We mould and assemble plastic toys and want a robot for children of six and up to fill a gap in next year's range. It is a remote control dancing toy robot on two legs, sold with its hand remote.

1. It drives forward and back and turns both ways. At the press of one key it dances to its own music and lights, with head, arms and legs moving together. Each hand swings at least 12 mm each way.
2. It runs at 0.12 m/s or more on smooth, hard floors and stays upright when it starts, stops and dances.
3. A child can pose the arms by hand. They stay put, and a dance begun with the arms posed does no harm.
4. The remote has a key for each of five commands and works from 3 m, whichever way the robot faces.
5. Standing with its arms down, the robot fits a space 250 mm high, 180 wide and 100 deep. The remote fits 110 x 70 x 40 mm.
6. Robot and remote together weigh no more than 600 g with their cells.
7. Both run on household alkaline cells. A set gives the robot an hour of play.
8. Head, arms and legs withstand a child's twist of 0.34 N m (EN 71-1) and a pull of 90 N.
9. The battery doors open only with a tool, and their screws stay in the doors (IEC 62115).
10. We plan 200,000 sets a year. Our tool room builds moulds with at most two side slides. Assembly is by hand, by people trained in a day, with no mechanical adjusting on the line.

---

**Rolling instead of stepping**

The first question is how a biped of this size gets about. True steps need the weight moved over one foot before the other lifts, so at least a hip and an ankle drive in each leg, and it would still fall over on some floors. I keep both feet on the ground and hide a driven wheel in each. Two wheels 70 mm apart give forward, back and both turns. A toe roller shares the weight, and a heel roller, set 0.2 mm off the floor, catches a backward rock.

The brief wants 0.12 m/s. A 23 mm tyre at 120 rpm gives π × 23 × 2 = 145 mm/s. A size 130 motor, rated 12,500 rpm on 6 V, runs free at about 8,600 rpm on three cells, after the drop in cells and fuse, so I need roughly 50:1. Two stages would need wheels of about 56 teeth. At module 0.5 that is 28 mm across, and on an axle 11.5 mm above the floor such a gear would dig into it. Three stages of 8:28, 8:30 and 8:30 give 49:1 and fit the foot.

Stalled, the wheel gets about 70 mN m. On the output gear that is 70 / 7.5 = 9.3 N at the teeth, or about 31 MPa over a 2 mm face with a form factor of 0.3. Acetal (yield 65 MPa) takes that, and each motor is to have a resettable fuse against a long stall. The rated 15 mN m pushes with 15 / 11.5 = 1.3 N a wheel. The tyre slips at about 16 mN m, which spares the gears.

The two feet use the same pair of halves and the same drive, unmirrored, so one set of moulds serves both.

**One servo for head, arms and legs**

The legs should scissor in the dance, and the feet roll, so the wheels could do the scissoring and leave the linkage free. That fails when the robot turns. Each foot can run 58 × sin 8° = 8 mm either way, so the feet shift 32 mm against each other from stop to stop. On a 70 mm track that is 26° of every turn lost, with the legs left askew. A plain motor with a crank would dance, but without a position sensor it couldn't stop with the legs straight for driving. A 9 g servo does both.

It stands on the neck axis and carries an upright acetal rocker on its spline. The rocker's top turns the head. Its cross arm has two balls a side: those at 14 mm move forked levers on the hips, 26 mm above their axis, and those at 22 mm move levers on the shoulders, 21 mm below theirs. A neck swing of 15° gives the hips 8° and the arms 15°, each arm against its leg. The dance stops at 14°, so a fingertip 63 mm below the shoulder swings 63 × sin 14° = 15 mm.

I estimate 40 mN m for the greased linkage; the servo gives 45 continuously and 130 stalled. Turning on the spot asks more. With both tyres pushing 1.3 N in opposite directions, the servo must hold 2 × 1.3 × 58 × 14/26 = 81 mN m. It can do that briefly, not all day, so the controller must cap each tyre at 0.7 N in turns.

A leg that swings under a body tips it, so each leg is a parallelogram. A levelling link runs 9.5 mm behind hip and ankle, from a 3 mm steel rod across the pelvis to a pin in the foot. Play in four pivots would let the body nod. A spring of 0.35 N/mm, stretched 9 mm, pulls 3.2 N at 12.7 mm from the ankle; those 40 N mm keep the link in tension and the play on one side. I set the bores off their axes by that play, so the body stands upright.

**Arms that slip, joints that stop**

A rigid arm would stall the servo if a child posed it and then pressed the dance key. Each arm therefore turns on its shaft against an O-ring, squeezed 12% in front and behind only. It slips at about 20 mN m. An arm of some 20 g needs about 4 mN m to stay at 35°, so it holds. At 35° a lug meets a flat on the torso.

I follow the 0.34 N m twist into each joint:

- On the head it goes into two lugs on the neck flange, about 13 N each if they share.
- On an arm the ring slips first, then the lug takes about 50 N.
- On a leg it reaches the steel rod as 0.34 / 0.0095 = 36 N. Taken as overhanging 9 mm from the inner rib, the rod sees about 120 MPa.

A 90 N pull on an arm bears on its shaft's collar, 11.4 mm in a 9.2 mm hole: 36 mm², 2.5 MPa. Down on the hand it bends the shaft to 90 × 25 / 57 = 39 MPa before the groove's notch. Down a leg it bends the hollow trunnion, 11 mm outside and 8 inside, to about 10 MPa; sideways, the leg hangs on the one screw that holds its lever, 3 MPa on its thread. On the head the pull goes into the neck post's plate and flange, 2 MPa on the ribs.

**Shells from simple moulds**

At 200,000 a year shells, lenses and gears are all moulded. The shells are ABS, which is tough, takes screws and can be cemented. Head, torso and arms part front from back. The legs part sideways, because the inner half carries the trunnion and has to leave the mould along it. Walls are 1.6 mm, and 1.8 in torso and remote, which carry sunk panels. Half seats in the ribs hold shafts and trunnions, so the limbs are laid in rather than threaded. Each mould is planned for at most two slides. The robot's lamps, not drawn yet, will shine through clear blue polystyrene. Gears, levers and links are acetal; hips, ankles and neck run as greased ABS on ABS. Loads this small don't need ball bearings.

**Cells, leads and signals**

At about 0.7 A an hour takes 0.7 Ah. AAA cells struggle with that and AA cells don't, so three AAs lie across the back. The remote draws little and takes two AAAs. Each door's screw is thinned under its head, and its 2.3 mm thread can't fall back through the 1.9 mm hole.

I choose infrared over radio: line of sight is enough at 3 m, and it needs no radio approval. A receiver in the face would go deaf when the robot turns its back. Mine lies lens up under the clear crown dome, which bends level rays down to it from all round.

Two leads pass each hollow trunnion and five the neck, all near the axes, with their plugs already on.

**Putting it together**

The gear case closes with its own screw before it goes into the foot; foot, leg and arm are then built as units. The rear torso lies on its back. Arms, head and rocker go in, then the legs with their rod, then the servo, and the rocker slides down onto the spline. The main board stands on the rear half with its plugs forward, so all is connected before the front closes. The 21-tooth spline steps by 17°, so the servo's middle is trimmed in the controller, not by hand. Three screws reopen the torso for repair, two of them in the battery bay, behind the top cell.

**Against the brief**

- Driving and dancing: provided for in the mechanism; the circuit boards are drawn bare, and control programs and songs are still to be written. Hand swing: met, 15 mm at the fingertips against 12.
- Speed: met by calculation on fresh cells, 0.14 m/s against 0.12; worn cells: to be tested. The soles clear the floor by only 1.5 mm, so carpet is out.
- Staying upright: to be tested. The ankle springs should keep the pivots shut up to about 0.25 g. The tyres can give 2 × 1.3 / 0.37 = 7 m/s², 0.7 g, so the controller must ramp.
- Posed arms: to be tested. The ring's tolerance spreads the slip from about 9 to 33 mN m. At 33, posed arms ask 2 × 33 × 22/21 + 40 = 109 mN m of a servo that stalls at 130; the spread must narrow.
- Remote: five keys, met; 3 m from all sides, to be tested.
- Size: met. The robot is 219 of 250 high, 162 of 180 wide and 89 of 100 deep from toe to back of head; the remote is 98 x 60 x 34 over emitter, bosses and keys, of 110 x 70 x 40.
- Mass: met, estimated at 440 g of 600.
- Household cells: met. An hour of play: to be tested.
- Twist and pull: the sums stay under yield (ABS 40 MPa, acetal 65, steel 300), but the notch is to be worked out and both are to be tested. A forced head turns the servo's plastic gears backward until the stops meet; its maker must confirm they survive.
- Doors: met.
- Two slides: the tool room must still check each piece. No mechanical adjusting: met, by electronic trim. Training in a day: to be tried.

The tightest spots, still open, are the servo's small margin, and the thumb, which passes the hip with about 1 mm to spare, and less when the arm sags; its tolerances must be added up.

design.py (build123d, millimetres) builds the pieces and their assembly, and ends with product, the parts list, where each made piece names the folder of its shop programs. Its other words: bodies: what moves as one, the first standing still; joins: how the copies of a body hold; joints: a tree, each at 0 in the pose drawn; holds_by: the pair that keeps a setting, or hand, or load; loose: taken away before the rest moves; flexible: thin and springy; stops: copies that meet at the end of a range; loops: pins that close a linkage; couples: gears, screws, belts and cables; rolls: how it runs on the floor; springs: their two ends; cables: drawn only; order: each copy with the way it comes from, and how far; show: about six seconds of the product at work; along: threaded on before the wire is fixed; yearly: how many are made in a year; spec: the ratings, loads, sizes and flows of such a product; aside: pushed off its place meanwhile; drives: what moves each axis. Part 1 of 4:

FILE: design.py
"""Remote-controlled dancing toy robot with its hand remote. Millimetres; z up; it faces -y, so its own left is +x."""
import functools
import math
from bisect import bisect
from itertools import accumulate

from build123d import *


# ---- Skeleton
LEG_X = 35  # each leg's middle from the centre line
ANKLE_Z = 16
HIP_Z = 74
SHOULDER_X, SHOULDER_Z = 50, 121
HEAD_Z = 176
REMOTE_AT = (86, -40, 0)
NECK_SWING = 15  # each way
CROSS_Z, HIP_BALL_X, SHOULDER_BALL_X = 100, 14, 22  # the rocker's cross arm and its balls
HIP_SWING = math.degrees(math.atan(HIP_BALL_X * math.sin(math.radians(NECK_SWING)) / (CROSS_Z - HIP_Z)))
ARM_SWING = math.degrees(math.atan(SHOULDER_BALL_X * math.sin(math.radians(NECK_SWING)) / (SHOULDER_Z - CROSS_Z)))
LINK_Y, LINK_ROD_D, LINK_ROD_L = 9.5, 3, 80  # the levelling links hang on a rod this far behind hip and ankle
# A spring in each leg draws the toe up with 40 N mm, so the link always pulls and the leg always pushes: the four pivots stay shut at 0.25 g, more than a start or stop gives.
ANKLE_SPRING_ENDS, SPRING_PEG_D = ((-8, 30), (1, 52)), 2.2  # y, z of its pegs in foot and leg
HIP_SET, ANKLE_SET, LINK_SET = 0.12, 0.1, 0.05  # these bores lie off their axes by their play, so that the body stands upright with the pivots shut
SHOULDER_SET, ARM_SET = 0.13, 0.08  # so do the shoulder shaft's seats in torso and arm, so that the arm hangs straight and its thumb passes the hip
ROCKER_SLIDE = 6.3  # at assembly the rocker slides down to pass the arms' forks, and up to let legs and servo in

# ---- Mouldings and screws
WALL = 1.6
THICK_WALL = 1.8  # torso and remote, which carry sunk panels
DRAFT = 1
PLAY = 0.15  # a side, in moulded pivots
LIP, LIP_H = 0.75, 0.9  # locating lip round a shell's rim
SCREW_D, SCREW_L = 2.3, 8  # tapping screw
PILOT_D, CLEAR_D, BOSS_D, WELL_D, PILLAR_D, SEAT = 1.85, 2.6, 5, 5.1, 7.6, 1.8

# ---- Head, about its own centre. Outlines are the half on +x: (x, z) of a smooth curve, or (x, z, corner radius)
HEAD_R, BARREL_X, BARREL_R = 39, 37, 27.4
RIM = [(30, 0, 0), (30, 23.4, 0), (37.6, 27.9, 0.8), (40, 27.9, 2), (48.9, 26.4, 3.5), (49.7, 21.8, 6), (49.9, 17, 0), (49.9, 0, 0)]  # barrel end: x, radius
RIM_SEAM = [(38.6, 28.1), (40.4, 27.55), (41, 28.1)]  # the groove round each barrel end: x, radius
BROW, BROW_H = [(0, 11, 0), (22, 11.5, 13), (28, 29, 20), (28, 50, 0), (0, 50, 0)], 1.7
CROWN, CROWN_SUNK, CROWN_H = [(0, 26.5, 0), (9.2, 26.8, 10), (14.6, 36, 8), (14.6, 50, 0), (0, 50, 0)], 0.8, 2.4
CROWN_MARGIN = 1.8  # the sunk border round the crown plate
DOME, DOME_H = [(0, -18.5), (5.3, -16.4), (8.8, -9), (9.6, 0), (8.8, 9), (5.3, 16.4), (0, 18.5)], 4.4  # x, y from above
DOME_R = 35  # of its top
EYE_X, EYE_Z, EYE_D = 21.2, -4.5, 19
NOSE = [(0, -22.2, 0.4), (3.9, -17.8, 0.3), (0, -17.8, 0)]
EAR_D, EAR_HUB_D, EAR_X = 38, 22, 54.3
EAR_RIBS, EAR_STUD_PITCH = 40, 2.5

# ---- Torso. Rows: z, x0, x1, (back, front) depth, (back, front) fullness
TORSO = [(52, -36, 36, (26, 23.5), (4, 3.4)), (70, -36.5, 36.5, (27, 24.5), (4, 3.4)), (86, -37, 37, (27, 25.3), (4, 3.4)), (100, -38, 38, (27, 26.3), (4, 3.2)),
         (112, -39, 39, (27, 26.3), (4, 3)), (122, -38, 38, (26.5, 25.3), (4, 3)), (130, -35, 35, (25, 23), (4, 3)), (135, -31.3, 31.3, (22.5, 19.8), (3.6, 3)), (139.5, -25.5, 25.5, (18, 14.5), (3.2, 3))]
PELVIS_X, WAIST_Z, TORSO_TOP = 26, 84, 137
TORSO_OUTLINE = [(0, 50, 28), (PELVIS_X, 66.5, 2), (PELVIS_X, WAIST_Z, 0), (46, WAIST_Z, 0), (46, TORSO_TOP, 0), (0, TORSO_TOP, 0)]
FLANK, FLANK_H = [(27.5, 141, 0), (22, 129.5, 3), (31, 122.5, 9), (34, 104.5, 2), (45, 104.5, 0), (45, 141, 0)], 1
BELT, BELT_SUNK = [(0, 76, 24), (24, 89, 20), (36, 95.5, 10), (45, 96, 0), (45, 100.5, 0), (29, 99, 12), (21, 91.5, 10), (0, 77.8, 20)], 0.7
APRON, APRON_H = [(0, 51.9, 26), (24.2, 67.4, 2), (24.2, 87.5, 0.5), (0, 74.6, 25)], 0.7
BUCKLE, BUCKLE_H = [(0, 67.5, 0), (8.8, 67.5, 2), (13.8, 73, 2), (13.8, 81, 1.5), (0, 76.5, 26)], 1.8
CHEST_LENS = [(0, 88), (9, 89.2), (16.5, 93.3), (23, 100.3), (28.8, 105.2), (30.6, 111), (29.5, 118), (26.5, 123), (22, 124.3), (17.6, 122.6), (14.8, 118), (11.8, 112.6), (6.8, 109), (0, 107.8)]
LENS_FACETS, LENS_FACET, LENS_FACET_INSET = 40, (2, 0.5), 2.6  # a row of faceted pits in its back, along the edge: count; width, depth
COLLAR, COLLAR_SUNK = [(0, 123.8, 0), (8.5, 124.1, 17), (16, 128.4, 1.6), (12.4, 134, 1.8), (18.5, 135.3, 3), (26, 140, 0), (0, 140, 0)], 0.7
COLLAR_H = 0.35
CHEST_DOTS, WAIST_DOT = [(16.8, 132.2), (19, 128.2)], (20, 71.5, 4.4)  # x, z; diameter
DOT_D, DOT_RING_D = 2.2, 3.4  # studs in sunk rings, on chest and shoulder caps

# ---- Left arm, about the shoulder. Rows: z, x0, x1, depth, fullness
BALL = [(-9.7, 0, 0), (-9.7, 5, 0), (-9.2, 11.2, 1.5), (0, 13.6, 14), (11.8, 7.5, 7), (12.3, 0, 0)]  # x, radius
FOREARM = [(-34.5, 2.8, 28.5, 11.8, 2.8), (-29, 2, 29.5, 12.4, 2.7), (-22, 0.5, 30.3, 12.8, 2.5), (-12, -0.5, 28.3, 12.5, 2.3), (-4, -0.5, 23.5, 11, 2.2), (1.5, -0.5, 17.5, 8.8, 2.1), (6.5, -0.5, 9, 5, 2.1)]
ARMOUR, ARMOUR_H = [(4.5, -29, 4), (36, -29, 0), (36, 12, 0), (8, 12, 0), (3.5, -14, 6)], 0.8
FLASH = [(9, -24, 1), (28, -24, 2), (27.5, -14, 2), (18, -19.8, 12), (9, -21.5, 0.8)]
HAND = [(-60.5, 6, 25.5, 10.3, 3.4), (-47, 2.6, 26.6, 11, 3.4), (-41, 2.5, 26.6, 11, 3.2), (-35, 6, 25.8, 9.6, 3), (-30, 8, 24.5, 8.6, 3)]
KNUCKLES = [(-4, -44.5, 0), (21, -62, 0), (34, -62, 0), (34, -25, 0), (-4, -25, 0)]
HAND_PLATE, HAND_PLATE_H = [(20.3, -55, 1.5), (33, -55, 0), (33, -38.5, 0), (21.8, -38.5, 1.5)], 1.6
FINGER_D = (4.4, 3.6)  # root, tip
FINGERS = [((16.5, -5.5, -57), (8.8, -5.5, -61.3)), ((16.5, 5.5, -57), (8.8, 5.5, -61.3)), ((13.5, 0, -53.5), (8, 0, -57))]
THUMB = ((5.6, -4, -46.3), (2.3, -4, -52.3))
HOOD_BASE, HOOD_BEAD = -8, 0.4
HOOD = [(-17, -12.3, 12.3, 21, 2.6), (-9, -14, 14, 24.3, 2.7), (-2, -15, 15, 26.5, 2.8), (5, -15.3, 15.3, 27.6, 2.8), (11, -14.8, 14.8, 27.2, 2.8)]  # x, y0, y1, height
HOOD_OUTLINE = [(-8.6, -1.5, 1), (4.5, -5.3, 2), (9.2, 4, 14), (9.7, 24, 0), (-19, 24, 0), (-10.2, 7, 10)]
HOOD_DOTS = [(-6.8, 2), (-2.7, 0.6), (1.6, -1.2)]

# ---- Left leg and either foot, about the floor under the ankle. Rows: z, y0, y1, (outer, inner) half width, fullness
SHIN = [(1, -31, 31, 25, 3.8), (16, -33.5, 33.5, 25.2, 3.7), (28, -31.2, 31.2, 23.8, 3), (37, -25.5, 25.5, 20.5, 2.5), (44, -17.8, 18.2, 16.2, 2.3), (49, -10.5, 11.5, 11, 2.2)]
THIGH = [(41, -15.6, 17, 15.2, 2.4), (48, -15.2, 16.4, 15, 2.4), (54, -15, 16.2, 14.6, 2.4), (62, -13, 15.2, 12, 2.4)]
HIP = [(56, -12.5, 14.8, (11.3, 22), 2.4), (63, -15.2, 16.4, (13.2, 26), 2.4), (82.4, -16, 17.3, (14, 28), 2.4)]
HIP_FACE = 8.6  # the flat that faces the pelvis, from the leg's middle
LEG_OUTLINE = [(-HIP_FACE, 90, 0), (-HIP_FACE, 57.3, 0), (-30, 45, 0), (-30, -5, 0), (30, -5, 0), (30, 90, 0)]  # x, z
SKIRT = [(-14.5, 4.5, 3), (12, 4.5, 3), (16, 21, 14), (28.5, 32, 0), (40, 34.5, 0), (40, 90, 0), (-40, 90, 0), (-40, 34.5, 0), (-28.3, 31.5, 0), (-20.5, 21, 20)]  # y, z
CUFF, CUFF_H = [(-9.5, 0, 0), (-11.5, 25, 14), (-21, 40.5, 0), (-42, 50, 0), (-42, 0, 0)], 0.9
SHIN_PANEL = [(-7, 27.5, 1.5), (7, 27.5, 1.5), (6, 42.5, 2), (-6, 42.5, 2)]
THIGH_PAD = [(-10.5, 46.5, 2), (10.5, 46.5, 2), (10.5, 57.5, 2), (-10.5, 57.5, 2)]
HIP_DISC_Z, HIP_DISC_D = 70, 15
VENTS = [((-15, 33.8), (-11, 35.2)), ((-13.2, 29.3), (-9.6, 30.7))]  # ends of each slot; as many again behind
ANKLE_BOSS_D, ANKLE_BOSS_X, ANKLE_CAP_D = 21, 25.8, 18.5
SHOE = [(0, -49, 32.5, 21.8, 3), (7, -50, 33, 22.2, 3), (26, -49.5, 32.5, 22.2, 2.9)]
HEEL = [(0, -20, 33.5, 21.2, 4), (10, -20.5, 34, 21.5, 4), (27.5, -20, 33, 21.3, 4)]
INSTEP = [(-5, 0, 0), (-5, 29.6, 0), (12, 28.4, 10), (18, 19.5, 10), (19, 0, 0)]  # x, radius about the ankle
SOLE_Z, FOOT_TOP = 1.5, 31

# ---- Remote, about the middle of its base. Rows: z, x0, x1, depth, fullness
REMOTE_HEAD = [(49, -13, 13, 9.5, 2.7), (54, -19.5, 19.5, 13, 2.7), (62, -26, 26, 15.3, 2.8), (70, -28.7, 28.7, 16, 2.8), (95.5, -28.8, 28.8, 16, 2.7)]
REMOTE_GRIP = [(-0.5, -19.3, 19.3, 13.6, 3.2), (13, -21, 21, 14, 3.2), (24, -21.8, 21.8, 14, 3.2), (38, -20.3, 20.3, 13.8, 3.2), (51, -18.6, 18.6, 13.2, 3.2), (62, -18, 18, 12.6, 3.2)]
KEYS_Z, ROUND_KEY_Z, ROUND_KEY_D, PILOT_LAMP_Z = 70, 41.5, 9.4, 87
KEY_PANEL = [(0, 55.5), (12, 57), (21, 62), (24, 70), (21, 79), (12, 83.6), (0, 84.3)]
GRIP = [(30, 53.5), (19, 50), (12.5, 40), (9.2, 25), (11.5, 13), (17.5, 7.5), (30, 5.5), (36, 29)]
GRIP_GROOVES = [(14.8, 41), (12.4, 32), (12, 23), (14.2, 14)]  # inner end of each: x, z
TOP_CAP = [(0, 89, 120), (22, 90.3, 0), (22, 102, 0), (0, 102, 0)]
TOP_CAP_PLAN = [(0, -10.9), (8, -10.3), (14, -8.3), (17.3, -4.6), (18.2, 0), (17.3, 4.6), (14, 8.3), (8, 10.3), (0, 10.9)]  # x, y from above
SIDE_BOSS_X, SIDE_BOSS_Z, SIDE_BOSS_D = 27, 72.5, 19


# ======== Shapes that the pieces are built from
FRONT, SIDE, TOP = Plane.XZ, Plane.YZ, Plane.XY  # outlines in (x, z) toward the front, in (y, z) toward +x, in (x, y) upward
UPRIGHT = Plane((0, 0, 0), x_dir=(0, 0, 1), z_dir=(0, 1, 0))  # rows rise along z; the halves part front and back
SIDEWAYS = Plane((0, 0, 0), x_dir=(0, 0, 1), z_dir=(-1, 0, 0))  # rows rise along z; the halves part left and right
X, Y, Z = Vector(1, 0, 0), Vector(0, 1, 0), Vector(0, 0, 1)


def tan(degrees):
    return math.tan(math.radians(degrees))


def sin(degrees):
    return math.sin(math.radians(degrees))


def cos(degrees):
    return math.cos(math.radians(degrees))


def both(half):
    """A whole outline from its half on +x."""
    return half + [(-p[0], *p[1:]) for p in half[::-1] if p[0]]


def flipped(points):
    return [(-p[0], *p[1:]) for p in points]


def oblong(u0, u1, v0, v1, r=0):
    return [(u0, v0, r), (u1, v0, r), (u1, v1, r), (u0, v1, r)]


def slot(a, b, width):
    """A round-ended slot from centre a to centre b."""
    a, b = Vector(a), Vector(b)
    along = (b - a).normalized() * width / 2
    across = Z.cross(along)
    return [(p.X, p.Y, 0.45 * width) for p in (a - along - across, b + along - across, b + along + across, a - along + across)]


def neighbours(points):
    """Each point of a closed outline between the two next to it, and 1 if they run counter-clockwise."""
    spots = [Vector(p[0], p[1]) for p in points]
    threes = list(zip(spots[-1:] + spots[:-1], spots, spots[1:] + spots[:1]))
    return threes, math.copysign(1, sum(b.cross(c).Z for _, b, c in threes))


def grown(points, grow):
    threes, hand = neighbours(points)
    return [b + ((b - a).normalized() + (c - b).normalized()).normalized().cross(Z) * hand * grow for a, b, c in threes]


def outline(points, grow=0):
    """A closed wire, grown all round: a smooth curve through (u, v), or a polygon of (u, v, corner radius)."""
    threes, hand = neighbours(points)
    if len(points[0]) == 2:
        return Wire([Edge.make_spline(grown(points, grow), periodic=True, parameters=[0, *accumulate((c - b).length for _, b, c in threes)])])
    corners = []
    for (a, b, c), (_, _, r) in zip(threes, points):
        come, go = (b - a).normalized(), (c - b).normalized()
        turn = math.atan2(come.cross(go).Z, come.dot(go))
        if abs(turn) < 1e-6:
            continue
        tip = b + (come + go).normalized().cross(Z) * hand * grow / math.cos(turn / 2)
        r = max(r + grow * hand * math.copysign(1, turn), 0.1) if r else 0
        leg = r * math.tan(abs(turn) / 2)
        corners.append((tip - come * leg, tip + (go - come).normalized() * r * (1 / math.cos(turn / 2) - 1), tip + go * leg, r))
    edges = []
    for (start, middle, end, r), following in zip(corners, corners[1:] + corners[:1]):
        edges += ([Edge.make_three_point_arc(start, middle, end)] if r else []) + [Edge.make_line(end, following[0])]
    return Wire(edges)


def prism(points, at, start, end, grow=0, draft=DRAFT):
    """The outline drawn along the plane's normal; it narrows by the draft from start to end."""
    first = at.offset(start) * outline(points, grow)
    if not draft:
        return Solid.extrude(Face(first), at.z_dir * (end - start))
    return Solid.make_loft([first, at.offset(end) * outline(points, grow - abs(end - start) * tan(draft))], ruled=True)


def turned(points, at=(0, 0, 0), way=Z, seam=None, wall=0):
    """A round body from its section of (place along the axis, radius, corner radius); with a wall, the room inside it."""
    way = Vector(way).normalized()
    out = Vector(seam) if seam else Plane((0, 0, 0), z_dir=way).x_dir
    points = [(p[0], p[1] or -wall, (*p, 0)[2]) for p in points]
    return Solid.revolve(Face(Plane(at, x_dir=way, z_dir=way.cross(out)) * outline(points, -wall)), 360, Axis(at, way))


def post(at, way, d, length, draft=0):
    """A pin, boss or hole of diameter d at its start, narrowing by the draft."""
    plane = Plane(at, z_dir=way)
    return Solid.make_cone(d / 2, d / 2 - length * tan(draft), length, plane) if draft else Solid.make_cylinder(d / 2, length, plane)


def led_in(at, way, d, length, lead=0.3):
    """A bore with a lead-in at its start."""
    return turned([(-0.1, 0), (-0.1, d / 2 + lead + 0.1), (lead, d / 2), (length, d / 2), (length, 0)], at, way)


def block(xs, ys, zs):
    return Solid.make_box(*(abs(b - a) for a, b in (xs, ys, zs)), Plane((min(xs), min(ys), min(zs))))


def section(x, y0, y1, high, n, base, slope):
    """Half a section at x: y0 to y1 wide on its base line, reaching to high. n: 2 an ellipse, 4 full. It leans in from the base by slope, the draft."""
    y, half, tall = (y0 + y1) / 2, (y1 - y0) / 2, high - base
    lean = min(slope * abs(tall), 0.6 * half)
    turns = [k * math.pi / 200 for k in range(201)]
    rise = [abs(math.sin(t)) ** (2 / n) if 0 < k < 200 else 0 for k, t in enumerate(turns)]
    fine = [(y + (half - lean * r) * math.copysign(abs(math.cos(t)) ** (2 / n), math.cos(t)), base + tall * r) for t, r in zip(turns, rise)]
    run = [0, *accumulate(math.dist(a, b) for a, b in zip(fine, fine[1:]))]
    spots = [(bisect(run, s := run[-1] * k / 12) - 1, s) for k in range(1, 12)]
    points = [fine[0], *([a + (b - a) * (s - run[i]) / (run[i + 1] - run[i]) for a, b in zip(fine[i], fine[i + 1])] for i, s in spots), fine[-1]]
    ways = [Vector(0, -lean, way * tall).normalized() * (run[-1] / 12) for way in (1, -1)]
    return Wire([Edge.make_spline([(x, *p) for p in points], ways, parameters=list(range(13)), scale=False), Edge.make_line((x, y0, base), (x, y1, base))])


def closing(row, depth, how):
    """Rows that close an end over depth: as a "dome", or "flat" with a rounded edge."""
    x, y0, y1, high, n = row
    y, rows = (y0 + y1) / 2, []
    for f in (0.15, 0.3, 0.45, 0.6, 0.72, 0.83, 0.92, 0.98, 1):
        size, edge = (f, 0) if how == "dome" else (1, abs(depth) * (1 - f))
        rows.append((x + depth * (1 - math.sqrt(1 - f * f)), y + (y0 - y) * size + edge, y + (y1 - y) * size - edge, high * size - edge, n))
    return rows


def even(rows, count=16):
    """Rows at even steps, on curves that pass through the given ones and never overshoot them."""
    steps = [math.hypot(b[0] - a[0], max(abs(v - u) for u, v in zip(a[1:4], b[1:4]))) for a, b in zip(rows, rows[1:])]
    rates = [[(v - u) / h for u, v in zip(a, b)] for a, b, h in zip(rows, rows[1:], steps)]
    slopes = [rates[0], *([2 * p * q / (p + q) if p * q > 0 else 0 for p, q in zip(a, b)] for a, b in zip(rates, rates[1:])), rates[-1]]
    out = []
    for i in range(count):
        s, k = i * sum(steps) / (count - 1), 0
        while k < len(steps) - 1 and s > steps[k]:
            s, k = s - steps[k], k + 1
        t, h = s / steps[k], steps[k]
        out.append([(1 + 2 * t) * (1 - t) ** 2 * a + t * (1 - t) ** 2 * h * p + t * t * (3 - 2 * t) * b + t * t * (t - 1) * h * q for a, b, p, q in zip(rows[k], rows[k + 1], slopes[k], slopes[k + 1])])
    return out


def body(rows, side, wall=0, at=UPRIGHT, start=None, end=None, which=None):
    """One half of a smooth body through rows, on that side of its parting. With a wall: the room inside it, which reaches 1 past the parting;
    with a negative wall: a skin that stands proud. start, end: (depth, "dome" or "flat") close an end."""
    pick = side < 0 if which is None else which
    rows = [[v[pick] if isinstance(v, tuple) else v for v in row] for row in rows]
    rows = even((closing(rows[0], *start) if start else rows[:1]) + rows[1:-1] + (closing(rows[-1], -end[0], end[1])[::-1] if end else rows[-1:]))
    near = [(rows[max(k - 1, 0)], rows[min(k + 1, len(rows) - 1)]) for k in range(len(rows))]
    wires = []
    for row, (a, b) in zip(rows, near):
        step, rises = b[0] - a[0], (a[1] - b[1], b[2] - a[2], b[3] - a[3])
        mean = sum(rises) / 3
        slant = math.hypot(step, mean)
        inward = [wall * (math.hypot(step, rise) * slant - rise * mean) / (step * slant) for rise in rises]
        steep = min(math.hypot(1, max(map(abs, rises[:2])) / step), 4)
        wires.append(at * section(row[0] + wall * mean / slant, row[1] + inward[0], row[2] - inward[1], side * (row[3] - inward[2]), row[4], -side * (wall > 0), tan(1.5) * steep))
    return Solid.make_loft(wires)


def joined(shapes):
    return shapes[0].fuse(*shapes[1:]) if len(shapes) > 1 else shapes[0]


def rim_band(skin, side, way, outer, inner, start, end):
    """A band round a half shell's rim between two depths of its wall, from start to end along way, which points into that half."""
    def flat(wall):
        face = max((f for f in skin(side, wall).faces() if f.is_planar and f.normal_at().dot(way) < -0.999), key=lambda f: f.area)
        return face.translate(way * (start - face.center().dot(way)))
    return Solid.extrude(flat(outer), way * (end - start)) - Solid.extrude(flat(inner).translate(-way), way * (end - start + 2))


def lip(skin, side, way, wall=WALL):
    return rim_band(skin, side, way, wall - LIP - 0.05, wall - 0.05, -LIP_H, 0.3)


def rebate(skin, side, way, wall=WALL, grow=0):
    return rim_band(skin, side, way, wall - LIP - 0.12 - grow, wall + 0.3 + grow, -0.5, LIP_H + 0.15 + grow)


class Screwing:
    """A tapping screw that draws a pillar onto a boss. at: the middle of the face where the two meet; way: the way the screw is driven."""

    def __init__(self, at, way, depth=SCREW_L, socket=0.8):
        self.at, self.way, self.depth, self.socket = Vector(at), Vector(way), depth, socket

    def boss(self, length=16):
        return post(self.at, self.way, BOSS_D, length, -0.6)

    def pilot(self):
        return turned([(-0.2, 0), (-0.2, PILOT_D / 2 + 0.5), (0.3, PILOT_D / 2), (self.depth, PILOT_D / 2 - self.depth * tan(0.6)), (self.depth, 0)], self.at, self.way)

    def pillar(self, length=70):
        return post(self.at + self.way * self.socket, -self.way, PILLAR_D, length, -0.6)

    def well(self, length=70):
        """The head's well, the shank's hole, and the socket that centres the boss."""
        mouth = [(0, CLEAR_D / 2), (0, BOSS_D / 2 + 0.08), (self.socket + 0.1, BOSS_D / 2 + 0.25)] if self.socket else [(0.1, CLEAR_D / 2)]
        return turned([(-length, 0), (-length, WELL_D / 2 + length * tan(0.6)), (-SEAT, WELL_D / 2), (-SEAT, CLEAR_D / 2), *mouth, (self.socket + 0.1, 0)], self.at, self.way)

    def pin(self, length=70):
        """The room within the pillar that the well's core pin takes."""
        return post(self.at - self.way * SEAT / 2, -self.way, WELL_D + 0.8, length, -0.6)

    def place(self, seat=SEAT, hand=1):
        """Where the screw's head bears; hand -1: in the mirrored limb."""
        at, way = (Vector(hand * v.X, v.Y, v.Z) for v in (self.at, self.way))
        return Location(Plane(at - way * seat, z_dir=-way))


def shell(skin, room, fittings, way):
    """A half shell with its bosses and ribs; way points from the parting into it. Fittings made by rib() end at the parting, the others may stand past it."""
    past = Solid.make_box(400, 400, 99, Plane((-200, -200, 0))).moved(Location(Plane((0, 0, 0), z_dir=-way)))
    tips = [f & past for f in fittings if max(-Vector(v).dot(way) for v in f.vertices()) > 1.6]
    return (skin - room.cut(*fittings)).fuse(*tips) if tips else skin - room.cut(*fittings)


def front_of(skin, u, v):
    """The point of the skin's front at x = u and z = v, and its normal."""
    return min(skin.find_intersection_points(Axis((u, -60, v), Y)), key=lambda hit: hit[0].Y)


def pillow(points, skin, edge):
    """A prism on the front of a skin whose side rolls over; edge: (height above the skin, how far grown outward)."""
    levels = [([spot.Y + height / normal.Y for spot, normal in (front_of(skin, p.X, p.Y) for p in grown(points, grow))], grow) for height, grow in edge]
    levels = [([max(levels[0][0]) + 9] * len(points), 0.3), *levels, ([min(levels[-1][0]) - 5] * len(points), edge[-1][1] - 0.3)]
    steps = [0, *accumulate(math.dist(a, b) for a, b in zip(points, points[1:] + points[:1]))]
    rings = [Edge.make_spline([(p.X, y, p.Y) for p, y in zip(grown(points, grow), ys)], periodic=True, parameters=steps) for ys, grow in levels]
    sides = [Face.make_surface_from_curves(a, b) for a, b in zip(rings, rings[1:])]
    return Solid(Shell([*sides, Face(Wire([rings[0]])), Face(Wire([rings[-1]]))])).fix()


def rib(points, at, tip, root):
    """A rib or pad that thickens from its tip to its root."""
    return prism(points, at, tip, root, draft=-0.6)


# ======== Skins. side: -1 the front half, 1 the rear; wall: how far inside the skin
def beside(side, wall=0):
    """All that lies on that side of the parting y = 0."""
    return block((-99, 99), (-side * (wall > 0), side * 99), (-99, 199))


@functools.cache
def barrel(wall=0):
    """The head's barrel."""
    ends = [(x, BARREL_R - wall * 1.17) for x in (-BARREL_X, BARREL_X)]
    rim = Wire([Edge.make_three_point_arc(ends[0], (0, HEAD_R - wall), ends[1]), *Wire.make_polygon([ends[1], (BARREL_X, 0), (-BARREL_X, 0), ends[0]], close=False).edges()])
    return Solid.revolve(Face(rim), 360, Axis.X).rotate(Axis.X, -90)


@functools.cache
def head(side, wall=0):
    """With a wall: its room, which follows the raised brow."""
    ends = [turned(RIM, way=s * X, seam=-side * Y, wall=wall) for s in (1, -1)]
    brow = barrel(wall * 1.35 - BROW_H) & prism(both(BROW), FRONT, 2 * side, -side * 45, -wall)
    return barrel(wall).fuse(*ends, brow) & beside(side, wall)


@functools.cache
def torso(side, wall=0):
    return body(TORSO, side, wall) & prism(both(TORSO_OUTLINE), FRONT, side * (wall > 0), -side * 34, -wall)


def torso_relief(points, height, side=-1):
    """A raised panel on the torso, or with a negative height what a sunk one takes away."""
    if height > 0:
        return body(TORSO, side, -height) & prism(points, FRONT, 0, -side * 34)
    return prism(points, FRONT, side, -side * 34, draft=-DRAFT) - torso(side, -height)


@functools.cache
def forearm(side, wall=0):
    return body(FOREARM, side, wall, start=(2.5, "flat"))


@functools.cache
def palm(side, wall=0):
    return body(HAND, side, wall, start=(8, "flat"))


@functools.cache
def arm(side, wall=0):
    ball = turned(BALL, way=X, seam=-side * Y, wall=wall) & beside(side, wall)
    return ball.fuse(forearm(side, wall), palm(side, wall) & prism(KNUCKLES, FRONT, 2 * side, -side * 15, -wall, 0.5))


def finger(root, tip):
    length = math.dist(root, tip)
    return turned([(0, 0), (0, FINGER_D[0] / 2), (length + FINGER_D[1] / 2, FINGER_D[1] / 2, 1.7), (length + FINGER_D[1] / 2, 0)], root, Vector(tip) - Vector(root), Y)


@functools.cache
def hood(wall=0):
    return body(HOOD, 1, wall, Plane.XY.offset(HOOD_BASE))


def limb(rows, side, wall=0, **ends):
    """Half of a body of the leg or foot; side 1 lies toward +x."""
    return body(rows, -side, wall, SIDEWAYS, which=side < 0, **ends)


@functools.cache
def leg(side, wall=0):
    whole = limb(SHIN, side, wall).fuse(limb(THIGH, side, wall), limb(HIP, side, wall, end=(10.5, "dome")))
    return whole if side > 0 else whole & prism(LEG_OUTLINE, FRONT, -40, 40, -wall, 0)


@functools.cache
def foot(side, wall=0):
    instep = turned(INSTEP, (0, 0, ANKLE_Z), side * X, -Z, wall) & block((-side * (wall > 0), side * 30), (-40, 40), (12, 50))
    shoe = limb(SHOE, side, wall, end=(13.5, "flat")) & prism(oblong(-60, 40, -5, SHOE[-1][0] - 0.2), SIDE, -2 * side, 24 * side, -wall, 1.2)
    whole = shoe.fuse(limb(HEEL, side, wall, end=(9, "flat")), instep)
    return whole & prism(oblong(-60, 40, SOLE_Z, FOOT_TOP), SIDE, -2 * side, 24 * side, -wall, 0.6)


@functools.cache
def remote_head(side, wall=0):
    return body(REMOTE_HEAD, side, wall, end=(22.5, "dome"))


@functools.cache
def remote_grip(side, wall=0):
    return body(REMOTE_GRIP, side, wall, start=(5.5, "flat"))


@functools.cache
def remote(side, wall=0):
    lands = turned([(-SIDE_BOSS_X, 0), (0.3 - SIDE_BOSS_X, 11), (-25, 70), (25, 70), (SIDE_BOSS_X - 0.3, 11), (SIDE_BOSS_X, 0)], (0, 0, SIDE_BOSS_Z), X, -side * Y, wall)  # for the side bosses
    rings = turned([(-28, 0), (-28, 10.3), (-18, 11.5), (18, 11.5), (28, 10.3), (28, 0)], (0, 0, SIDE_BOSS_Z), X, -side * Y, wall) & beside(side, wall)
    return (remote_head(side, wall).fuse(rings) & lands).fuse(remote_grip(side, wall) & prism(oblong(-30, 30, 0, 70), FRONT, 2 * side, -side * 18, -wall, 0.6))


# ======== Bought parts
MOTOR_D, MOTOR_FLATS, MOTOR_L, MOTOR_CAP, MOTOR_TABS, MOTOR_SHAFT_L, MOTOR_BOSS = 20.1, 15.1, 25, 5, 3, 9, (6.1, 1.6)  # size 130
PIN_D = 2
SPEAKER_D = 28
SERVO, SERVO_AXIS, SERVO_UP = (22.8, 12.2, 22.7), 6.1, 6.8  # micro servo: its case; the axis from its nearer end; the top above the ears' underside
SERVO_EARS, SERVO_COLLAR, SPLINE = (32.3, 2.5, 27.8), (11.6, 4), (4.8, 3, 21)  # length, thickness, holes' pitch; diameter, height; diameter, height, teeth
O_RING = (8, 2)  # bore, cord
NECKED_L, NECKED_D = 2.6, 1.6  # the doors' screws are thinned under the head
ANKLE_SPRING_D, ANKLE_SPRING_WIRE = 4.2, 0.45  # 17 long inside its loops, 26 as fitted: 3.2 N
SWITCH, SWITCH_PINS = (12.7, 6.9, 8), 4.7  # length, width, height; pitch
SWITCH_TRAVEL, KEY_TRAVEL, TACT_H = 4, 0.25, 4.3
AA, AAA = (14.3, 50.3, 5.1), (10.3, 44.3, 3.7)  # IEC LR6 and LR03: diameter, length, plus pole
ON_BASE, UNDER_TOP = (Align.CENTER, Align.CENTER, Align.MIN), (Align.CENTER, Align.CENTER, Align.MAX)


def make_screw(length=SCREW_L):
    with BuildPart() as screw:
        add(turned([(-length, 0), (-length, 0.25), (1.84 - length, SCREW_D / 2), (0, SCREW_D / 2), (0, 2.2), (1.9, 2.2, 0.9), (1.9, 0)]))
        with Locations((0, 0, 1.9)), PolarLocations(0, 2, angular_range=180):
            Box(2.4, 0.6, 2, mode=Mode.SUBTRACT)
    return screw.part


def make_captive_screw():
    with BuildPart() as screw:
        add(make_screw())
        Cylinder(SCREW_D, NECKED_L, align=UNDER_TOP, mode=Mode.SUBTRACT)
        Cylinder(NECKED_D / 2, NECKED_L, align=UNDER_TOP)
    return screw.part


def make_o_ring():
    with BuildPart() as ring:
        Torus(sum(O_RING) / 2, O_RING[1] / 2)
    return ring.part


def make_ankle_spring():
    """As fitted: the coils' room between two full loops, which lie on pegs along x at z = 0 and at its length."""
    length, r, wire = math.dist(*ANKLE_SPRING_ENDS), ANKLE_SPRING_D / 2, ANKLE_SPRING_WIRE
    inset = r - wire - SPRING_PEG_D / 2 - 0.02
    with BuildPart() as spring:
        with Locations((0, 0, length / 2)):
            Cylinder(r, length - 2 * (inset + r - wire) - 0.1)
            Cylinder(r - wire, length - 2 * (inset + r + wire), mode=Mode.SUBTRACT)
        with Locations((0, 0, inset), (0, 0, length - inset)):
            Torus(r - wire / 2, wire / 2, rotation=(0, 90, 0))
    return spring.part


def splines(grow=0):
    """The section of the servo's output."""
    d, _, count = SPLINE
    return Face(Wire.make_polygon([((r := d / 2 + grow - 0.25 * (k % 2)) * cos(180 * k / count), r * sin(180 * k / count)) for k in range(2 * count)]))


def make_servo_case():
    """z = 0 is the ears' underside; the longer end lies at -x, the lead leaves at +x."""
    (length, width, height), (over_ears, ear, pitch), (collar_d, collar_h) = SERVO, SERVO_EARS, SERVO_COLLAR
    middle = SERVO_AXIS - length / 2
    with BuildPart() as case:
        with Locations((middle, 0, SERVO_UP)):
            Box(length, width, height, align=UNDER_TOP)
        fillet(case.edges().filter_by(Axis.Z), 0.6)
        with BuildSketch(), Locations((middle, 0)):
            RectangleRounded(over_ears, width, 1)
            with GridLocations(pitch, 0, 2, 1):
                Circle(1, mode=Mode.SUBTRACT)
        extrude(amount=ear)
        with Locations((0, 0, SERVO_UP)):
            Cylinder(collar_d / 2, collar_h, align=ON_BASE)
            with Locations((-6.6, 0)):
                Cylinder(2.8, collar_h, align=ON_BASE)
        with Locations((0, 0, SERVO_UP + collar_h)):
            Hole(SPLINE[0] / 2 + 0.2, 2)
        with Locations((SERVO_AXIS, 0, SERVO_UP - height + 4)):
            Box(3, 3.9, 1.7, mode=Mode.SUBTRACT)
    return case.part


def make_servo_output():
    with BuildPart() as output:
        with Locations((0, 0, SERVO_UP + SERVO_COLLAR[1])):
            Cylinder(SPLINE[0] / 2, 2, align=UNDER_TOP)
        extrude(Pos(0, 0, SERVO_UP + SERVO_COLLAR[1]) * splines(), SPLINE[1], dir=Z)
    return output.part


def make_pin(length, d=PIN_D):
    with BuildPart() as pin:
        Cylinder(d / 2, length, align=ON_BASE)
        chamfer(pin.edges().filter_by(GeomType.CIRCLE), d / 10)
    return pin.part


def make_cell(d, length, pole):
    with BuildPart() as cell:
        Cylinder(d / 2, length - 1.2, align=ON_BASE)
        chamfer(cell.edges().filter_by(GeomType.CIRCLE), 0.4)
        Cylinder(pole / 2, length, align=ON_BASE)
    return cell.part


def motor_outline(grow=0):
    """The can's section: round, with two flats."""
    r, flat = MOTOR_D / 2 + grow, MOTOR_FLATS / 2 + grow
    u = math.sqrt(r * r - flat * flat)
    return Wire([Edge.make_three_point_arc((u, -flat), (r, 0), (u, flat)), Edge.make_line((u, flat), (-u, flat)), Edge.make_three_point_arc((-u, flat), (-r, 0), (-u, -flat)), Edge.make_line((-u, -flat), (u, -flat))])


def make_motor():
    with BuildPart() as motor:
        extrude(Face(motor_outline()), MOTOR_L - MOTOR_CAP, dir=-Z)
        fillet(motor.faces().sort_by(Axis.Z)[-1].edges(), 0.9)
        extrude(Pos(0, 0, -MOTOR_L) * Face(motor_outline(-0.5)), MOTOR_CAP, dir=Z)
        Cylinder(MOTOR_BOSS[0] / 2, MOTOR_BOSS[1], align=ON_BASE)
        Cylinder(PIN_D / 2 + 0.02, 2 * MOTOR_BOSS[1] + 2, mode=Mode.SUBTRACT)
        with Locations((0, 0, -MOTOR_L)):
            Cylinder(MOTOR_BOSS[0] / 2, MOTOR_TABS / 2, align=UNDER_TOP)  # rear bearing
            with GridLocations(0.66 * MOTOR_D, 0, 2, 1):
                Box(0.4, 2, MOTOR_TABS, align=UNDER_TOP)  # terminals
    return motor.part


def make_motor_shaft():
    with BuildPart() as shaft:
        with Locations((0, 0, -2.5)):
            Cylinder(PIN_D / 2, MOTOR_SHAFT_L + 2.5, align=ON_BASE)
        chamfer(shaft.edges().group_by(Axis.Z)[-1], 0.2)
    return shaft.part


def make_speaker():
    """The rim's front is z = 0; the sound goes to +z."""
    r = SPEAKER_D / 2
    with BuildPart() as speaker:
        add(turned([(-5, 0), (-5, 6.75, 0.5), (-3.1, 6.75), (-3.1, 11.4), (-1.1, 11.7), (-1.1, r), (0, r), (0, r - 2), (-0.4, r - 2), (-0.3, r - 4.5), (-1.8, 4.9), (-0.7, 1.5), (-0.7, 0)]))
        with Locations((0, -8.9, -3.1)):
            Box(5.2, 3.6, 0.8, align=UNDER_TOP)  # solder pads
    return speaker.part


def make_switch_body():
    length, width, height = SWITCH
    with BuildPart() as switch:
        Box(length, width, height, align=ON_BASE)
        with Locations((0, 0, height)):
            Box(4 + SWITCH_TRAVEL, 3.2, 2, mode=Mode.SUBTRACT)
        with GridLocations(SWITCH_PINS, 0, 3, 1):
            Box(1.2, 0.4, 3.2, align=UNDER_TOP)
    return switch.part


def make_switch_lever():
    with BuildPart() as lever:
        with Locations((-SWITCH_TRAVEL / 2, 0, SWITCH[2] - 0.95)):
            Box(4, 3, 4.95, align=ON_BASE)
    return lever.part


def make_tact_body():
    with BuildPart() as tact:
        Box(6, 6, 3.5, align=ON_BASE)
        with Locations((0, 0, 2.7 - KEY_TRAVEL)):
            Cylinder(1.85, 2, align=ON_BASE, mode=Mode.SUBTRACT)
        with GridLocations(7.4, 4.5, 2, 2):
            Box(1.6, 0.7, 0.3, align=ON_BASE)
    return tact.part


def make_tact_button():
    with BuildPart() as button:
        with Locations((0, 0, 2.7)):
            Cylinder(1.75, TACT_H - 2.7, align=ON_BASE)
        chamfer(button.edges().group_by(Axis.Z)[-1], 0.15)
    return button.part


def make_led(d):
    height = {3: 5.16, 5: 8.6}[d]
    with BuildPart() as led:
        add(turned([(0, 0), (0, d / 2 + 0.4), (1, d / 2 + 0.4), (1, d / 2), (height, d / 2, d / 2 - 0.15), (height, 0)]))
        with GridLocations(2.54, 0, 2, 1):
            Box(0.5, 0.5, 4, align=UNDER_TOP)
    return led.part


def make_receiver():
    """It lies on its back, z = 0; the leads point to +y. From +x to -x they are output, ground and supply, as on a TSOP38238."""
    with BuildPart() as receiver:
        Box(*RECEIVER, align=ON_BASE)
        add(turned([(2.7, 0), (2.7, 2), (4.8, 2, 1.8), (4.8, 0)]))
        with Locations((0, 5, 1.2)), GridLocations(RECEIVER_PITCH, 0, 3, 1):
            Box(0.5, 4, 0.4)
    return receiver.part


# ======== Head, about its own centre
HEAD_SCREWS = [Screwing((x, -10.5, z), -Y, 10) for x in (-31.5, 31.5) for z in (-19, 19)]
EYE_BOARD_Y, BOARD_T = -25, 1.2
EYE_BOARD_SCREWS = [Screwing((x, EYE_BOARD_Y, EYE_Z), -Y, 10.5) for x in (-11, 11)]
EYE_SEAT, EYE_WINDOW_D = 1.4, 15.5
EAR_FLANGE = (46.4, 47.7, 40.6)  # from x, to x, diameter
NECK_D, NECK_PLATE, NECK_PLATE_Z = 18, (12.5, 9.5, 2), -29  # the plate on top of the neck post: half width, half depth, thickness; its top
CROWN_TAB = (11.5, 12.7, 4)  # from x, to x, half width
RECEIVER_Z, RECEIVER, RECEIVER_PITCH = 37.2, (5, 7, 2.8), 2.54  # it lies in a cradle, its lens up in the dome and clear of the crown plate
SPEAKER_Y, GRILLE_D, GRILLE = 32.6, 1.8, [(0, 1), (4.8, 6), (9.6, 12)]  # rings of holes: radius, count


def eye_place(s):
    """The eye's seat on that side; z points out of the head."""
    curve = (BARREL_X**2 + (HEAD_R - BARREL_R) ** 2) / (2 * (HEAD_R - BARREL_R))
    tilt = math.degrees(math.asin(EYE_X / curve))
    r = HEAD_R - curve * (1 - cos(tilt))
    outward = Vector(0, -math.sqrt(r * r - EYE_Z**2), EYE_Z)
    normal = X * s * sin(tilt) + outward.normalized() * cos(tilt)
    return Plane(X * s * EYE_X + outward - normal * EYE_SEAT, z_dir=normal)


def head_fittings(side):
    """What both halves have inside: ribs behind the ear flanges, and two ribs whose slots take the neck post's plate, against pull and twist."""
    ribs = [rib(oblong(s * 41, s * (EAR_FLANGE[0] - 0.25), -0.6, 0.6), FRONT, -side * 17, -side * 29) for s in (1, -1)]
    _, deep, thick = NECK_PLATE
    gap = prism(oblong(-14, 14, NECK_PLATE_Z - thick, NECK_PLATE_Z), FRONT, -side * (deep + 0.1), side * 2, 0.05, -1.5)
    return ribs + [rib(oblong(s * (NECK_D / 2 + 0.25), s * (NECK_D / 2 + 1.45), -38.5, NECK_PLATE_Z + 5), FRONT, side * 1.2, -side * 30) - gap for s in (1, -1)]


def head_trim(side):
    """What is sunk into both halves: the crown's seat with its border, and the seams of the barrel's ends."""
    seat = prism(both(CROWN), FRONT, 2 * side, -side * 45, CROWN_MARGIN, -0.6) - barrel(CROWN_SUNK - BROW_H)
    return [seat, *[turned(RIM_SEAM, way=s * X, seam=-side * Y) for s in (1, -1)]]


def head_notches(side):
    """The openings in the rim: for ears and neck; in front for the receiver and the crown's tabs; behind for the whole crown, so that the rear half slides off it."""
    window = prism(oblong(-RECEIVER[0] / 2 - 0.15, RECEIVER[0] / 2 + 0.15, RECEIVER_Z - 0.06, 45), FRONT, side * 2, -side * (RECEIVER[1] / 2 + 0.1), draft=0.6)
    tabs = [prism(oblong(s * (CROWN_TAB[0] - 0.2), s * (CROWN_TAB[1] + 0.2), 30, 45), FRONT, side * 2, -side * (CROWN_TAB[2] + 0.2), draft=0.6) for s in (1, -1)]
    top = [*tabs, window] if side < 0 else [prism(both(CROWN), FRONT, 2, -45, 0.1, 0.6)]
    return [*top, *[post((s * 47, 0, 0), s * X, EAR_D + 0.3, 5) for s in (1, -1)], post((0, 0, -42), Z, NECK_D + 0.2, 9)]


UNDER_CROWN = ((-19.5, 19.5), (-5, 5), (20, 50))  # no lip here


def make_head_front():
    pads = [post((s * EYE_X, -20, EYE_Z), -Y, EYE_D + 3, 25, -DRAFT) - barrel(WALL + 0.8) for s in (1, -1)]
    cradle = rib(oblong(-3.9, 3.9, RECEIVER_Z - 1.3, 40), FRONT, -1.2, 18)
    screws = HEAD_SCREWS + EYE_BOARD_SCREWS
    with BuildPart() as front:
        add(shell(head(-1), head(-1, WALL), [*head_fittings(-1), *pads, cradle, *[s.boss(18) for s in screws]], -Y))
        add(lip(head, -1, -Y) - block(*UNDER_CROWN))
        add([*head_trim(-1), *head_notches(-1)], mode=Mode.SUBTRACT)
        for s in (1, -1):
            add(post(eye_place(s).origin, eye_place(s).z_dir, EYE_D, 4, -24), mode=Mode.SUBTRACT)
            add(post((s * EYE_X, -24, EYE_Z), -Y, EYE_WINDOW_D, 20, -DRAFT), mode=Mode.SUBTRACT)
        add(prism(both(NOSE), FRONT, 25, 40, draft=0) - barrel(0.7), mode=Mode.SUBTRACT)
        add([s.pilot() for s in screws], mode=Mode.SUBTRACT)
    return front.part


def make_head_rear():
    seat = turned([(SPEAKER_Y - 1.5, SPEAKER_D / 2 + 0.15), (SPEAKER_Y - 1.5, SPEAKER_D / 2 + 1.3), (42, SPEAKER_D / 2 + 1.5), (42, 11.9), (SPEAKER_Y, 12.1), (SPEAKER_Y, SPEAKER_D / 2 + 0.1)], way=Y)
    with BuildPart() as rear:
        add(shell(head(1), head(1, WALL), [*head_fittings(1), seat, *[s.pillar(45) for s in HEAD_SCREWS]], Y))
        add(rebate(head, 1, Y) - block(*UNDER_CROWN), mode=Mode.SUBTRACT)
        add(head_trim(1), mode=Mode.SUBTRACT)
        add(head_notches(1), mode=Mode.SUBTRACT)
        add([s.well(48) for s in HEAD_SCREWS], mode=Mode.SUBTRACT)
        add([post((r * cos(360 * k / n), 34, r * sin(360 * k / n)), Y, GRILLE_D, 9) for r, n in GRILLE for k in range(n)], mode=Mode.SUBTRACT)
    return rear.part


def make_eye_lens():
    r = EYE_D / 2 - 0.1
    with BuildPart() as lens:
        with BuildSketch(Plane.XZ):
            with BuildLine():
                Polyline((0.5, 2.6), (0, 2.6), (0, 4), (0.5, 4))
                TangentArc((0.5, 4), (r - 0.2, 1.5), tangent=(1, 0))
                Polyline((r - 0.2, 1.5), (r, 0), (r - 1.9, 0), (r - 2, 0.8))
                TangentArc((0.5, 2.6), (r - 2, 0.8), tangent=(1, 0))
            make_face()
        revolve(axis=Axis.Z)
        with Locations((0, 0, 0.5)), PolarLocations(r - 2.6, 18):  # the patterned rim
            Box(1.8, 1, 1.3, align=(Align.CENTER, Align.CENTER, Align.MIN))
    return lens.part


def make_ear_disc():
    """z = 0 is the back of the flange."""
    flange, top, r, hub = EAR_FLANGE[1] - EAR_FLANGE[0], EAR_X - EAR_FLANGE[0], EAR_D / 2, EAR_HUB_D / 2
    studs = [at for at in GridLocations(EAR_STUD_PITCH, EAR_STUD_PITCH, 6, 6) if at.position.length < hub - 3.8]
    with BuildPart() as disc:
        add(turned([(0, r - 1.6), (0, EAR_FLANGE[2] / 2), (flange, EAR_FLANGE[2] / 2), (flange, r), (top - 1.9, r - 0.15, 2), (top - 1.4, hub + 0.6), (top, hub, 0.6), (top, hub - 2, 0.4),
                    (top - 0.6, hub - 2.5), (top - 0.5, 0), (top - 2, 0), (top - 2, hub - 1.2), (top - 2.9, hub - 0.3), (top - 3.3, r - 1.7, 0.7)]))
        with BuildSketch(TOP.offset(top - 2)):  # the serrated ring
            with PolarLocations(r - 3.4, EAR_RIBS):
                Rectangle(3, 1.6)
        extrude(amount=0.8, taper=20)
        with BuildSketch(TOP.offset(top - 0.7)):  # the hub's studs
            with Locations(studs):
                Rectangle(2, 2)
        extrude(amount=0.7, taper=35)
    return disc.part


def make_crown_plate():
    seen = [prism(both(CROWN), FRONT, 0, s * 45, -0.12, -0.6 * s) for s in (1, -1)]
    x0, x1, half = CROWN_TAB
    with BuildPart() as crown:
        add((barrel(-CROWN_H) & joined(seen)) - barrel(CROWN_SUNK - BROW_H - 0.05))
        add([prism(oblong(s * x0, s * x1, -half, half), TOP, 39.3, 35.5) for s in (1, -1)])  # locating tabs
        add(prism(both(DOME), TOP, 20, 50, -1.6, 0.6), mode=Mode.SUBTRACT)
    return crown.part


def lens_hollow(grow=0):
    """Round the receiver's lens. The dome's top bends level rays down to 45 degrees, and they pass this face unbent."""
    return Solid.make_sphere(2.35 + grow, Plane((0, 0, RECEIVER_Z + RECEIVER[2]), z_dir=X))

def make_crown_dome():
    with BuildPart() as dome:
        with Locations((0, 0, HEAD_R + DOME_H - DOME_R)):
            Sphere(DOME_R, rotation=(0, 90, 0))
        add(prism(both(DOME), TOP, 30, 50, 0.6, 4), mode=Mode.INTERSECT)
        add(barrel(-CROWN_H - 0.03), mode=Mode.SUBTRACT)
        add(barrel(-CROWN_H - 0.5) & prism(both(DOME), TOP, 20, 50, -1.75, 0.6) - barrel(-CROWN_H + 0.8))  # spigot in the crown's window
        add(lens_hollow(), mode=Mode.SUBTRACT)
    return dome.part


NECK_FOOT, NECK_TOP, NECK_FLANGE_D, NECK_FLANGE_T = 133.3, HEAD_Z + NECK_PLATE_Z, 22, 1.5
NECK_LUG = (14.5, 1.5, 0.5)  # on each side of the flange, between the torso's stops: reach, half width, corner
BLADE = (4, 1.4, 6)  # the rocker's top, in the post's socket: half width, half thickness, height
NECK_WIRE_Y, NECK_WINDOW = 4.4, (6.6, 3.2)  # the head's plug passes it


def make_neck_post():
    height, r, (wide, deep, thick) = NECK_TOP - NECK_FOOT, NECK_D / 2, NECK_PLATE
    blade = oblong(-BLADE[0], BLADE[0], -BLADE[1], BLADE[1])
    with BuildPart() as neck:
        add(turned([(0, 0), (0, NECK_FLANGE_D / 2), (NECK_FLANGE_T - 0.06, NECK_FLANGE_D / 2), (NECK_FLANGE_T, r), (height, r), (height, 0)]))
        add(prism(oblong(-NECK_LUG[0], NECK_LUG[0], -NECK_LUG[1], NECK_LUG[1], NECK_LUG[2]), TOP, 0, NECK_FLANGE_T - 0.1, draft=0))
        add(prism(oblong(-wide, wide, -deep, deep, 1.5), TOP, 0, height, draft=0) & turned([(height - thick, 0), (height - thick, r), (height - thick + 0.25, 17), (height, 17), (height, 0)]))
        add(post((0, 0, NECK_FLANGE_T), Z, NECK_D - 3.4, height, -DRAFT), mode=Mode.SUBTRACT)
        add(prism(blade, TOP, 1, BLADE[2], 1.25, 0.6))
        add([prism(blade, TOP, -0.1, BLADE[2] + 0.1, 0.15, 0.6), prism(blade, TOP, -0.1, 0.6, 0.6, 35)], mode=Mode.SUBTRACT)
        with GridLocations(0, 2 * NECK_WIRE_Y, 1, 2):
            Box(*NECK_WINDOW, 4, mode=Mode.SUBTRACT)
    return neck.part


EYE_BOARD, EYE_PLUGS = (56, 20), {"neck": (0, -5), "speaker": (-4.5, 5.5), "receiver": (4, 5.5)}


def board(points, holes):
    """A bare circuit board on z = 0; holes: (x, y, diameter)."""
    with BuildPart() as laminate:
        extrude(Face(outline(points)), BOARD_T, dir=Z)
        for x, y, d in holes:
            with Locations((x, y)):
                Hole(d / 2)
    return laminate.part


EYE_BOARD_OUTLINE = oblong(-EYE_BOARD[0] / 2, EYE_BOARD[0] / 2, -EYE_BOARD[1] / 2, EYE_BOARD[1] / 2, 3)
EYE_BOARD_HOLES = [(s.at.X, 0, CLEAR_D) for s in EYE_BOARD_SCREWS]


def make_eye_board():
    return board(EYE_BOARD_OUTLINE, EYE_BOARD_HOLES)


# ======== Torso
TORSO_SCREWS = [Screwing((x, -12, z), -Y, 8) for x, z in ((15, 127.5), (-15, 127.5), (0, 62.9))]
MAIN_BOARD_Y, MAIN_BOARD_Z = -11.8, 105  # its back. It stands on posts of the rear half, plugs forward, so that all is wired before the front goes on
MAIN_BOARD = [(0, -14, 0), (8.5, -14, 1), (8.5, -20, 1.5), (23.5, -20, 1.5), (23.5, 17, 2), (0, 17, 0)]
MAIN_BOARD_SCREWS = [Screwing((s * x, MAIN_BOARD_Y, z), Y, 13) for x, z in ((20.3, 88.2), (12, 116.5)) for s in (1, -1)]
MAIN_PLUGS = {"battery": (10, -0.9), "servo": (-10.5, -1.3), "left": (12.5, -16.5), "right": (-12.5, -16.5), "head": (-4.5, 13.3)}
CHEST_LAMP_Z = 101
CHEST_WINDOW = [(0, 91), (7.5, 92), (12.5, 95.5), (18, 100.5), (18.5, 106), (13, 107.8), (6, 106), (0, 105.2)]
LENS_PEGS, COLLAR_PEGS, PEG_D = [(-24, 114), (24, 114)], [(-7, 128.5), (7, 128.5)], 2.4
LENS_SLOT = 0.3  # one of the lens's pegs lies in a slot, and may be so far off its place each way
TRUNNION_D, HIP_RIB_X = 11, 16.9
SHAFT_D, SHOULDER_RIB_X = 9, 30
ARM_POSE, PAD_TOP = 35, 5.9  # an arm can be posed so far each way, until a lug under its cap lies on the flat top of the shoulder's pad
WEBS = [(HIP_RIB_X, PELVIS_X, HIP_Z + 6.8), (SHOULDER_RIB_X, 40, SHOULDER_Z - 6.2), (SHOULDER_RIB_X, 40, SHOULDER_Z + 5.6)]  # from x, to x, z
SERVO_Z, KEEPER_Z = 83, 123.3  # the underside of the servo's ears, and of the rib that keeps the rocker down on its spline
NECK_STOP_X, ROD_CLAMP_X = 12.4, 8
BACK_Y, DOOR_T, BAY_FLOOR_Y, BAY_Z = 30.5, 1.5, 14.2, 109
CELL_PITCH, BAY_END, CONTACT_T, PIP_H, CONTACT_SLOT = 14.6, 28.6, 0.3, 1.6, 1.1  # three AA cells, IEC LR6; the pip lies 0.3 behind the lips, and the lowest pole is 1 high (LR03: 0.8)
CONTACT_W, TAG_W, SLOT_LIP, LEDGE_H = 12.4, 2.4, 1.4, 4.7  # the lips end that far above the floor, and the contacts' barbs catch under them
BAY = oblong(-31.3, 31.3, BAY_Z - 24.2, BAY_Z + 24.2, 3)
DOOR = oblong(-29.8, 29.8, BAY_Z - 23.7, BAY_Z + 22.9, 1.5)
DOOR_HUB, DOOR_SEAT, DOOR_HOLE_D = 1.85, 1.4, 1.9  # a hub on each door sinks its screw's head; the thread is wider than the hole, so the screw stays in the door (IEC 62115)
DOOR_SCREW = Screwing((0, BACK_Y - DOOR_T - DOOR_HUB, 80.5), -Y, 7.5)
DOOR_TAB, DOOR_TAB_T, DOOR_TAB_L = (9, 17), 1.6, 3.4  # from x, to x; thickness; reach past the door's edge
SWITCH_X, SWITCH_Z, SWITCH_SEAT_Y = 10.6, 71.5, 24.6
CONTACTS = [(1, 1, 1), (-1, 0.5, 2), (1, -0.5, 2), (-1, -1, 1)]  # the bay's end, the middle in cell pitches, the cells that it touches
NO_LIP = [((-50, 50), (-5, 5), (93.5, 103))]  # at the belt


def torso_fittings(side):
    """Ribs with the half seats of trunnions and shoulder shafts, which webs tie to the side walls against a pull on the limb; the neck's stops; the pocket for one ear of the servo."""
    ribs = [oblong(s * HIP_RIB_X, s * (HIP_RIB_X + 1.2), 58, HIP_Z + 7.6) for s in (1, -1)]
    ribs += [oblong(s * SHOULDER_RIB_X, s * (SHOULDER_RIB_X + 1.2), SHOULDER_Z - 7, SHOULDER_Z + 6.4) for s in (1, -1)]
    ribs += [oblong(s * (x + 0.5), s * reach, z - 0.55, z + 0.55) for x, reach, z in WEBS for s in (1, -1)]
    reach, half, corner = NECK_LUG
    stop_y = (reach - corner) * sin(NECK_SWING) + (half - corner) * cos(NECK_SWING) + corner + 0.02
    stops = [rib(oblong(s * NECK_STOP_X, s * (NECK_STOP_X + 1.3), NECK_FOOT - 0.4, TORSO_TOP - 1), FRONT, -side * stop_y, -side * 24) for s in (1, -1)]
    ear, mouth = oblong(-SERVO[1] / 2, SERVO[1] / 2, SERVO_Z, SERVO_Z + SERVO_EARS[1]), -SERVO_AXIS + SERVO[0] * (side < 0) - side * 0.15
    pocket = prism(ear, FRONT, mouth, -side * 28, 1.3, -0.6).cut(prism(ear, FRONT, mouth + side * 0.1, -side * 29, 0.15, 0.6), prism(ear, FRONT, mouth + side * 0.1, mouth - side * 0.6, 0.6, 35))
    return [rib(points, FRONT, side * 1.2, -side * 28) for points in ribs] + stops + [pocket]


def neck_seat():
    return post((0, 0, TORSO_TOP - 2.2), Z, NECK_D + 2 * PLAY, 5)


def torso_notches(side):
    seats = [post((s * x, 0, HIP_Z + up), -s * X, d, 5) for x, up, d in ((PELVIS_X + 1, -HIP_SET, TRUNNION_D + 0.28), (HIP_RIB_X + 4, HIP_SET, TRUNNION_D + 0.08)) for s in (1, -1)]
    seats += [post((s * x, 0, SHOULDER_Z + up), s * X, SHAFT_D + 2 * PLAY, 8) for x, up in ((SHOULDER_RIB_X - 5, -SHOULDER_SET), (SHOULDER_RIB_X + 4, SHOULDER_SET)) for s in (1, -1)]
    seats += [neck_seat()]
    r = LINK_ROD_D / 2
    rod = [(-1, HIP_Z - r - 0.15, 0), (LINK_Y + r, HIP_Z - r + 0.03, r - 0.05), (LINK_Y + r, HIP_Z + r - 0.03, r - 0.05), (-1, HIP_Z + r + 0.15, 0)]  # grips the link rod
    return seats + [prism(rod, SIDE, s * 16, s * (PELVIS_X + 1), draft=0) for s in (1, -1) if side > 0]


def torso_trim(side):
    """The raised flanks and the pads that the arms turn on."""
    flats = prism(oblong(-50, 50, SHOULDER_Z - 6.8, SHOULDER_Z + PAD_TOP), FRONT, 0, -side * 12, draft=0.6)
    pads = [turned([(36.4, 0), (36.4, 11.2), (39.7, 10.8), (40.1, 0)], (0, 0, SHOULDER_Z), s * X, -side * Y) & flats for s in (1, -1)]
    proud = body(TORSO, side, -FLANK_H) & block((-50, 50), (-40, 40), (100, TORSO_TOP - 0.8))
    return [(proud & prism(points, FRONT, 0, -side * 34)) - torso(side, 1) for points in (FLANK, flipped(FLANK))] + pads


def keepers():
    """Ribs of the front half: two press the link rod into its notches, one stands over the rocker's peg."""
    clamps = [rib(oblong(s * ROD_CLAMP_X - 0.55, s * ROD_CLAMP_X + 0.55, HIP_Z - 0.8, HIP_Z + 5), FRONT, LINK_ROD_D / 2 - LINK_Y - 0.03, 28) for s in (1, -1)]
    return [*clamps, rib(oblong(-3, 3, KEEPER_Z, KEEPER_Z + 1.2), FRONT, 2.8, 28)]


def dot_ring(at, way, length):
    """The sunk ring round a stud."""
    return post(at, way, DOT_RING_D, length, -0.6) - post(at, way, DOT_D + 0.2, length, 0.6)
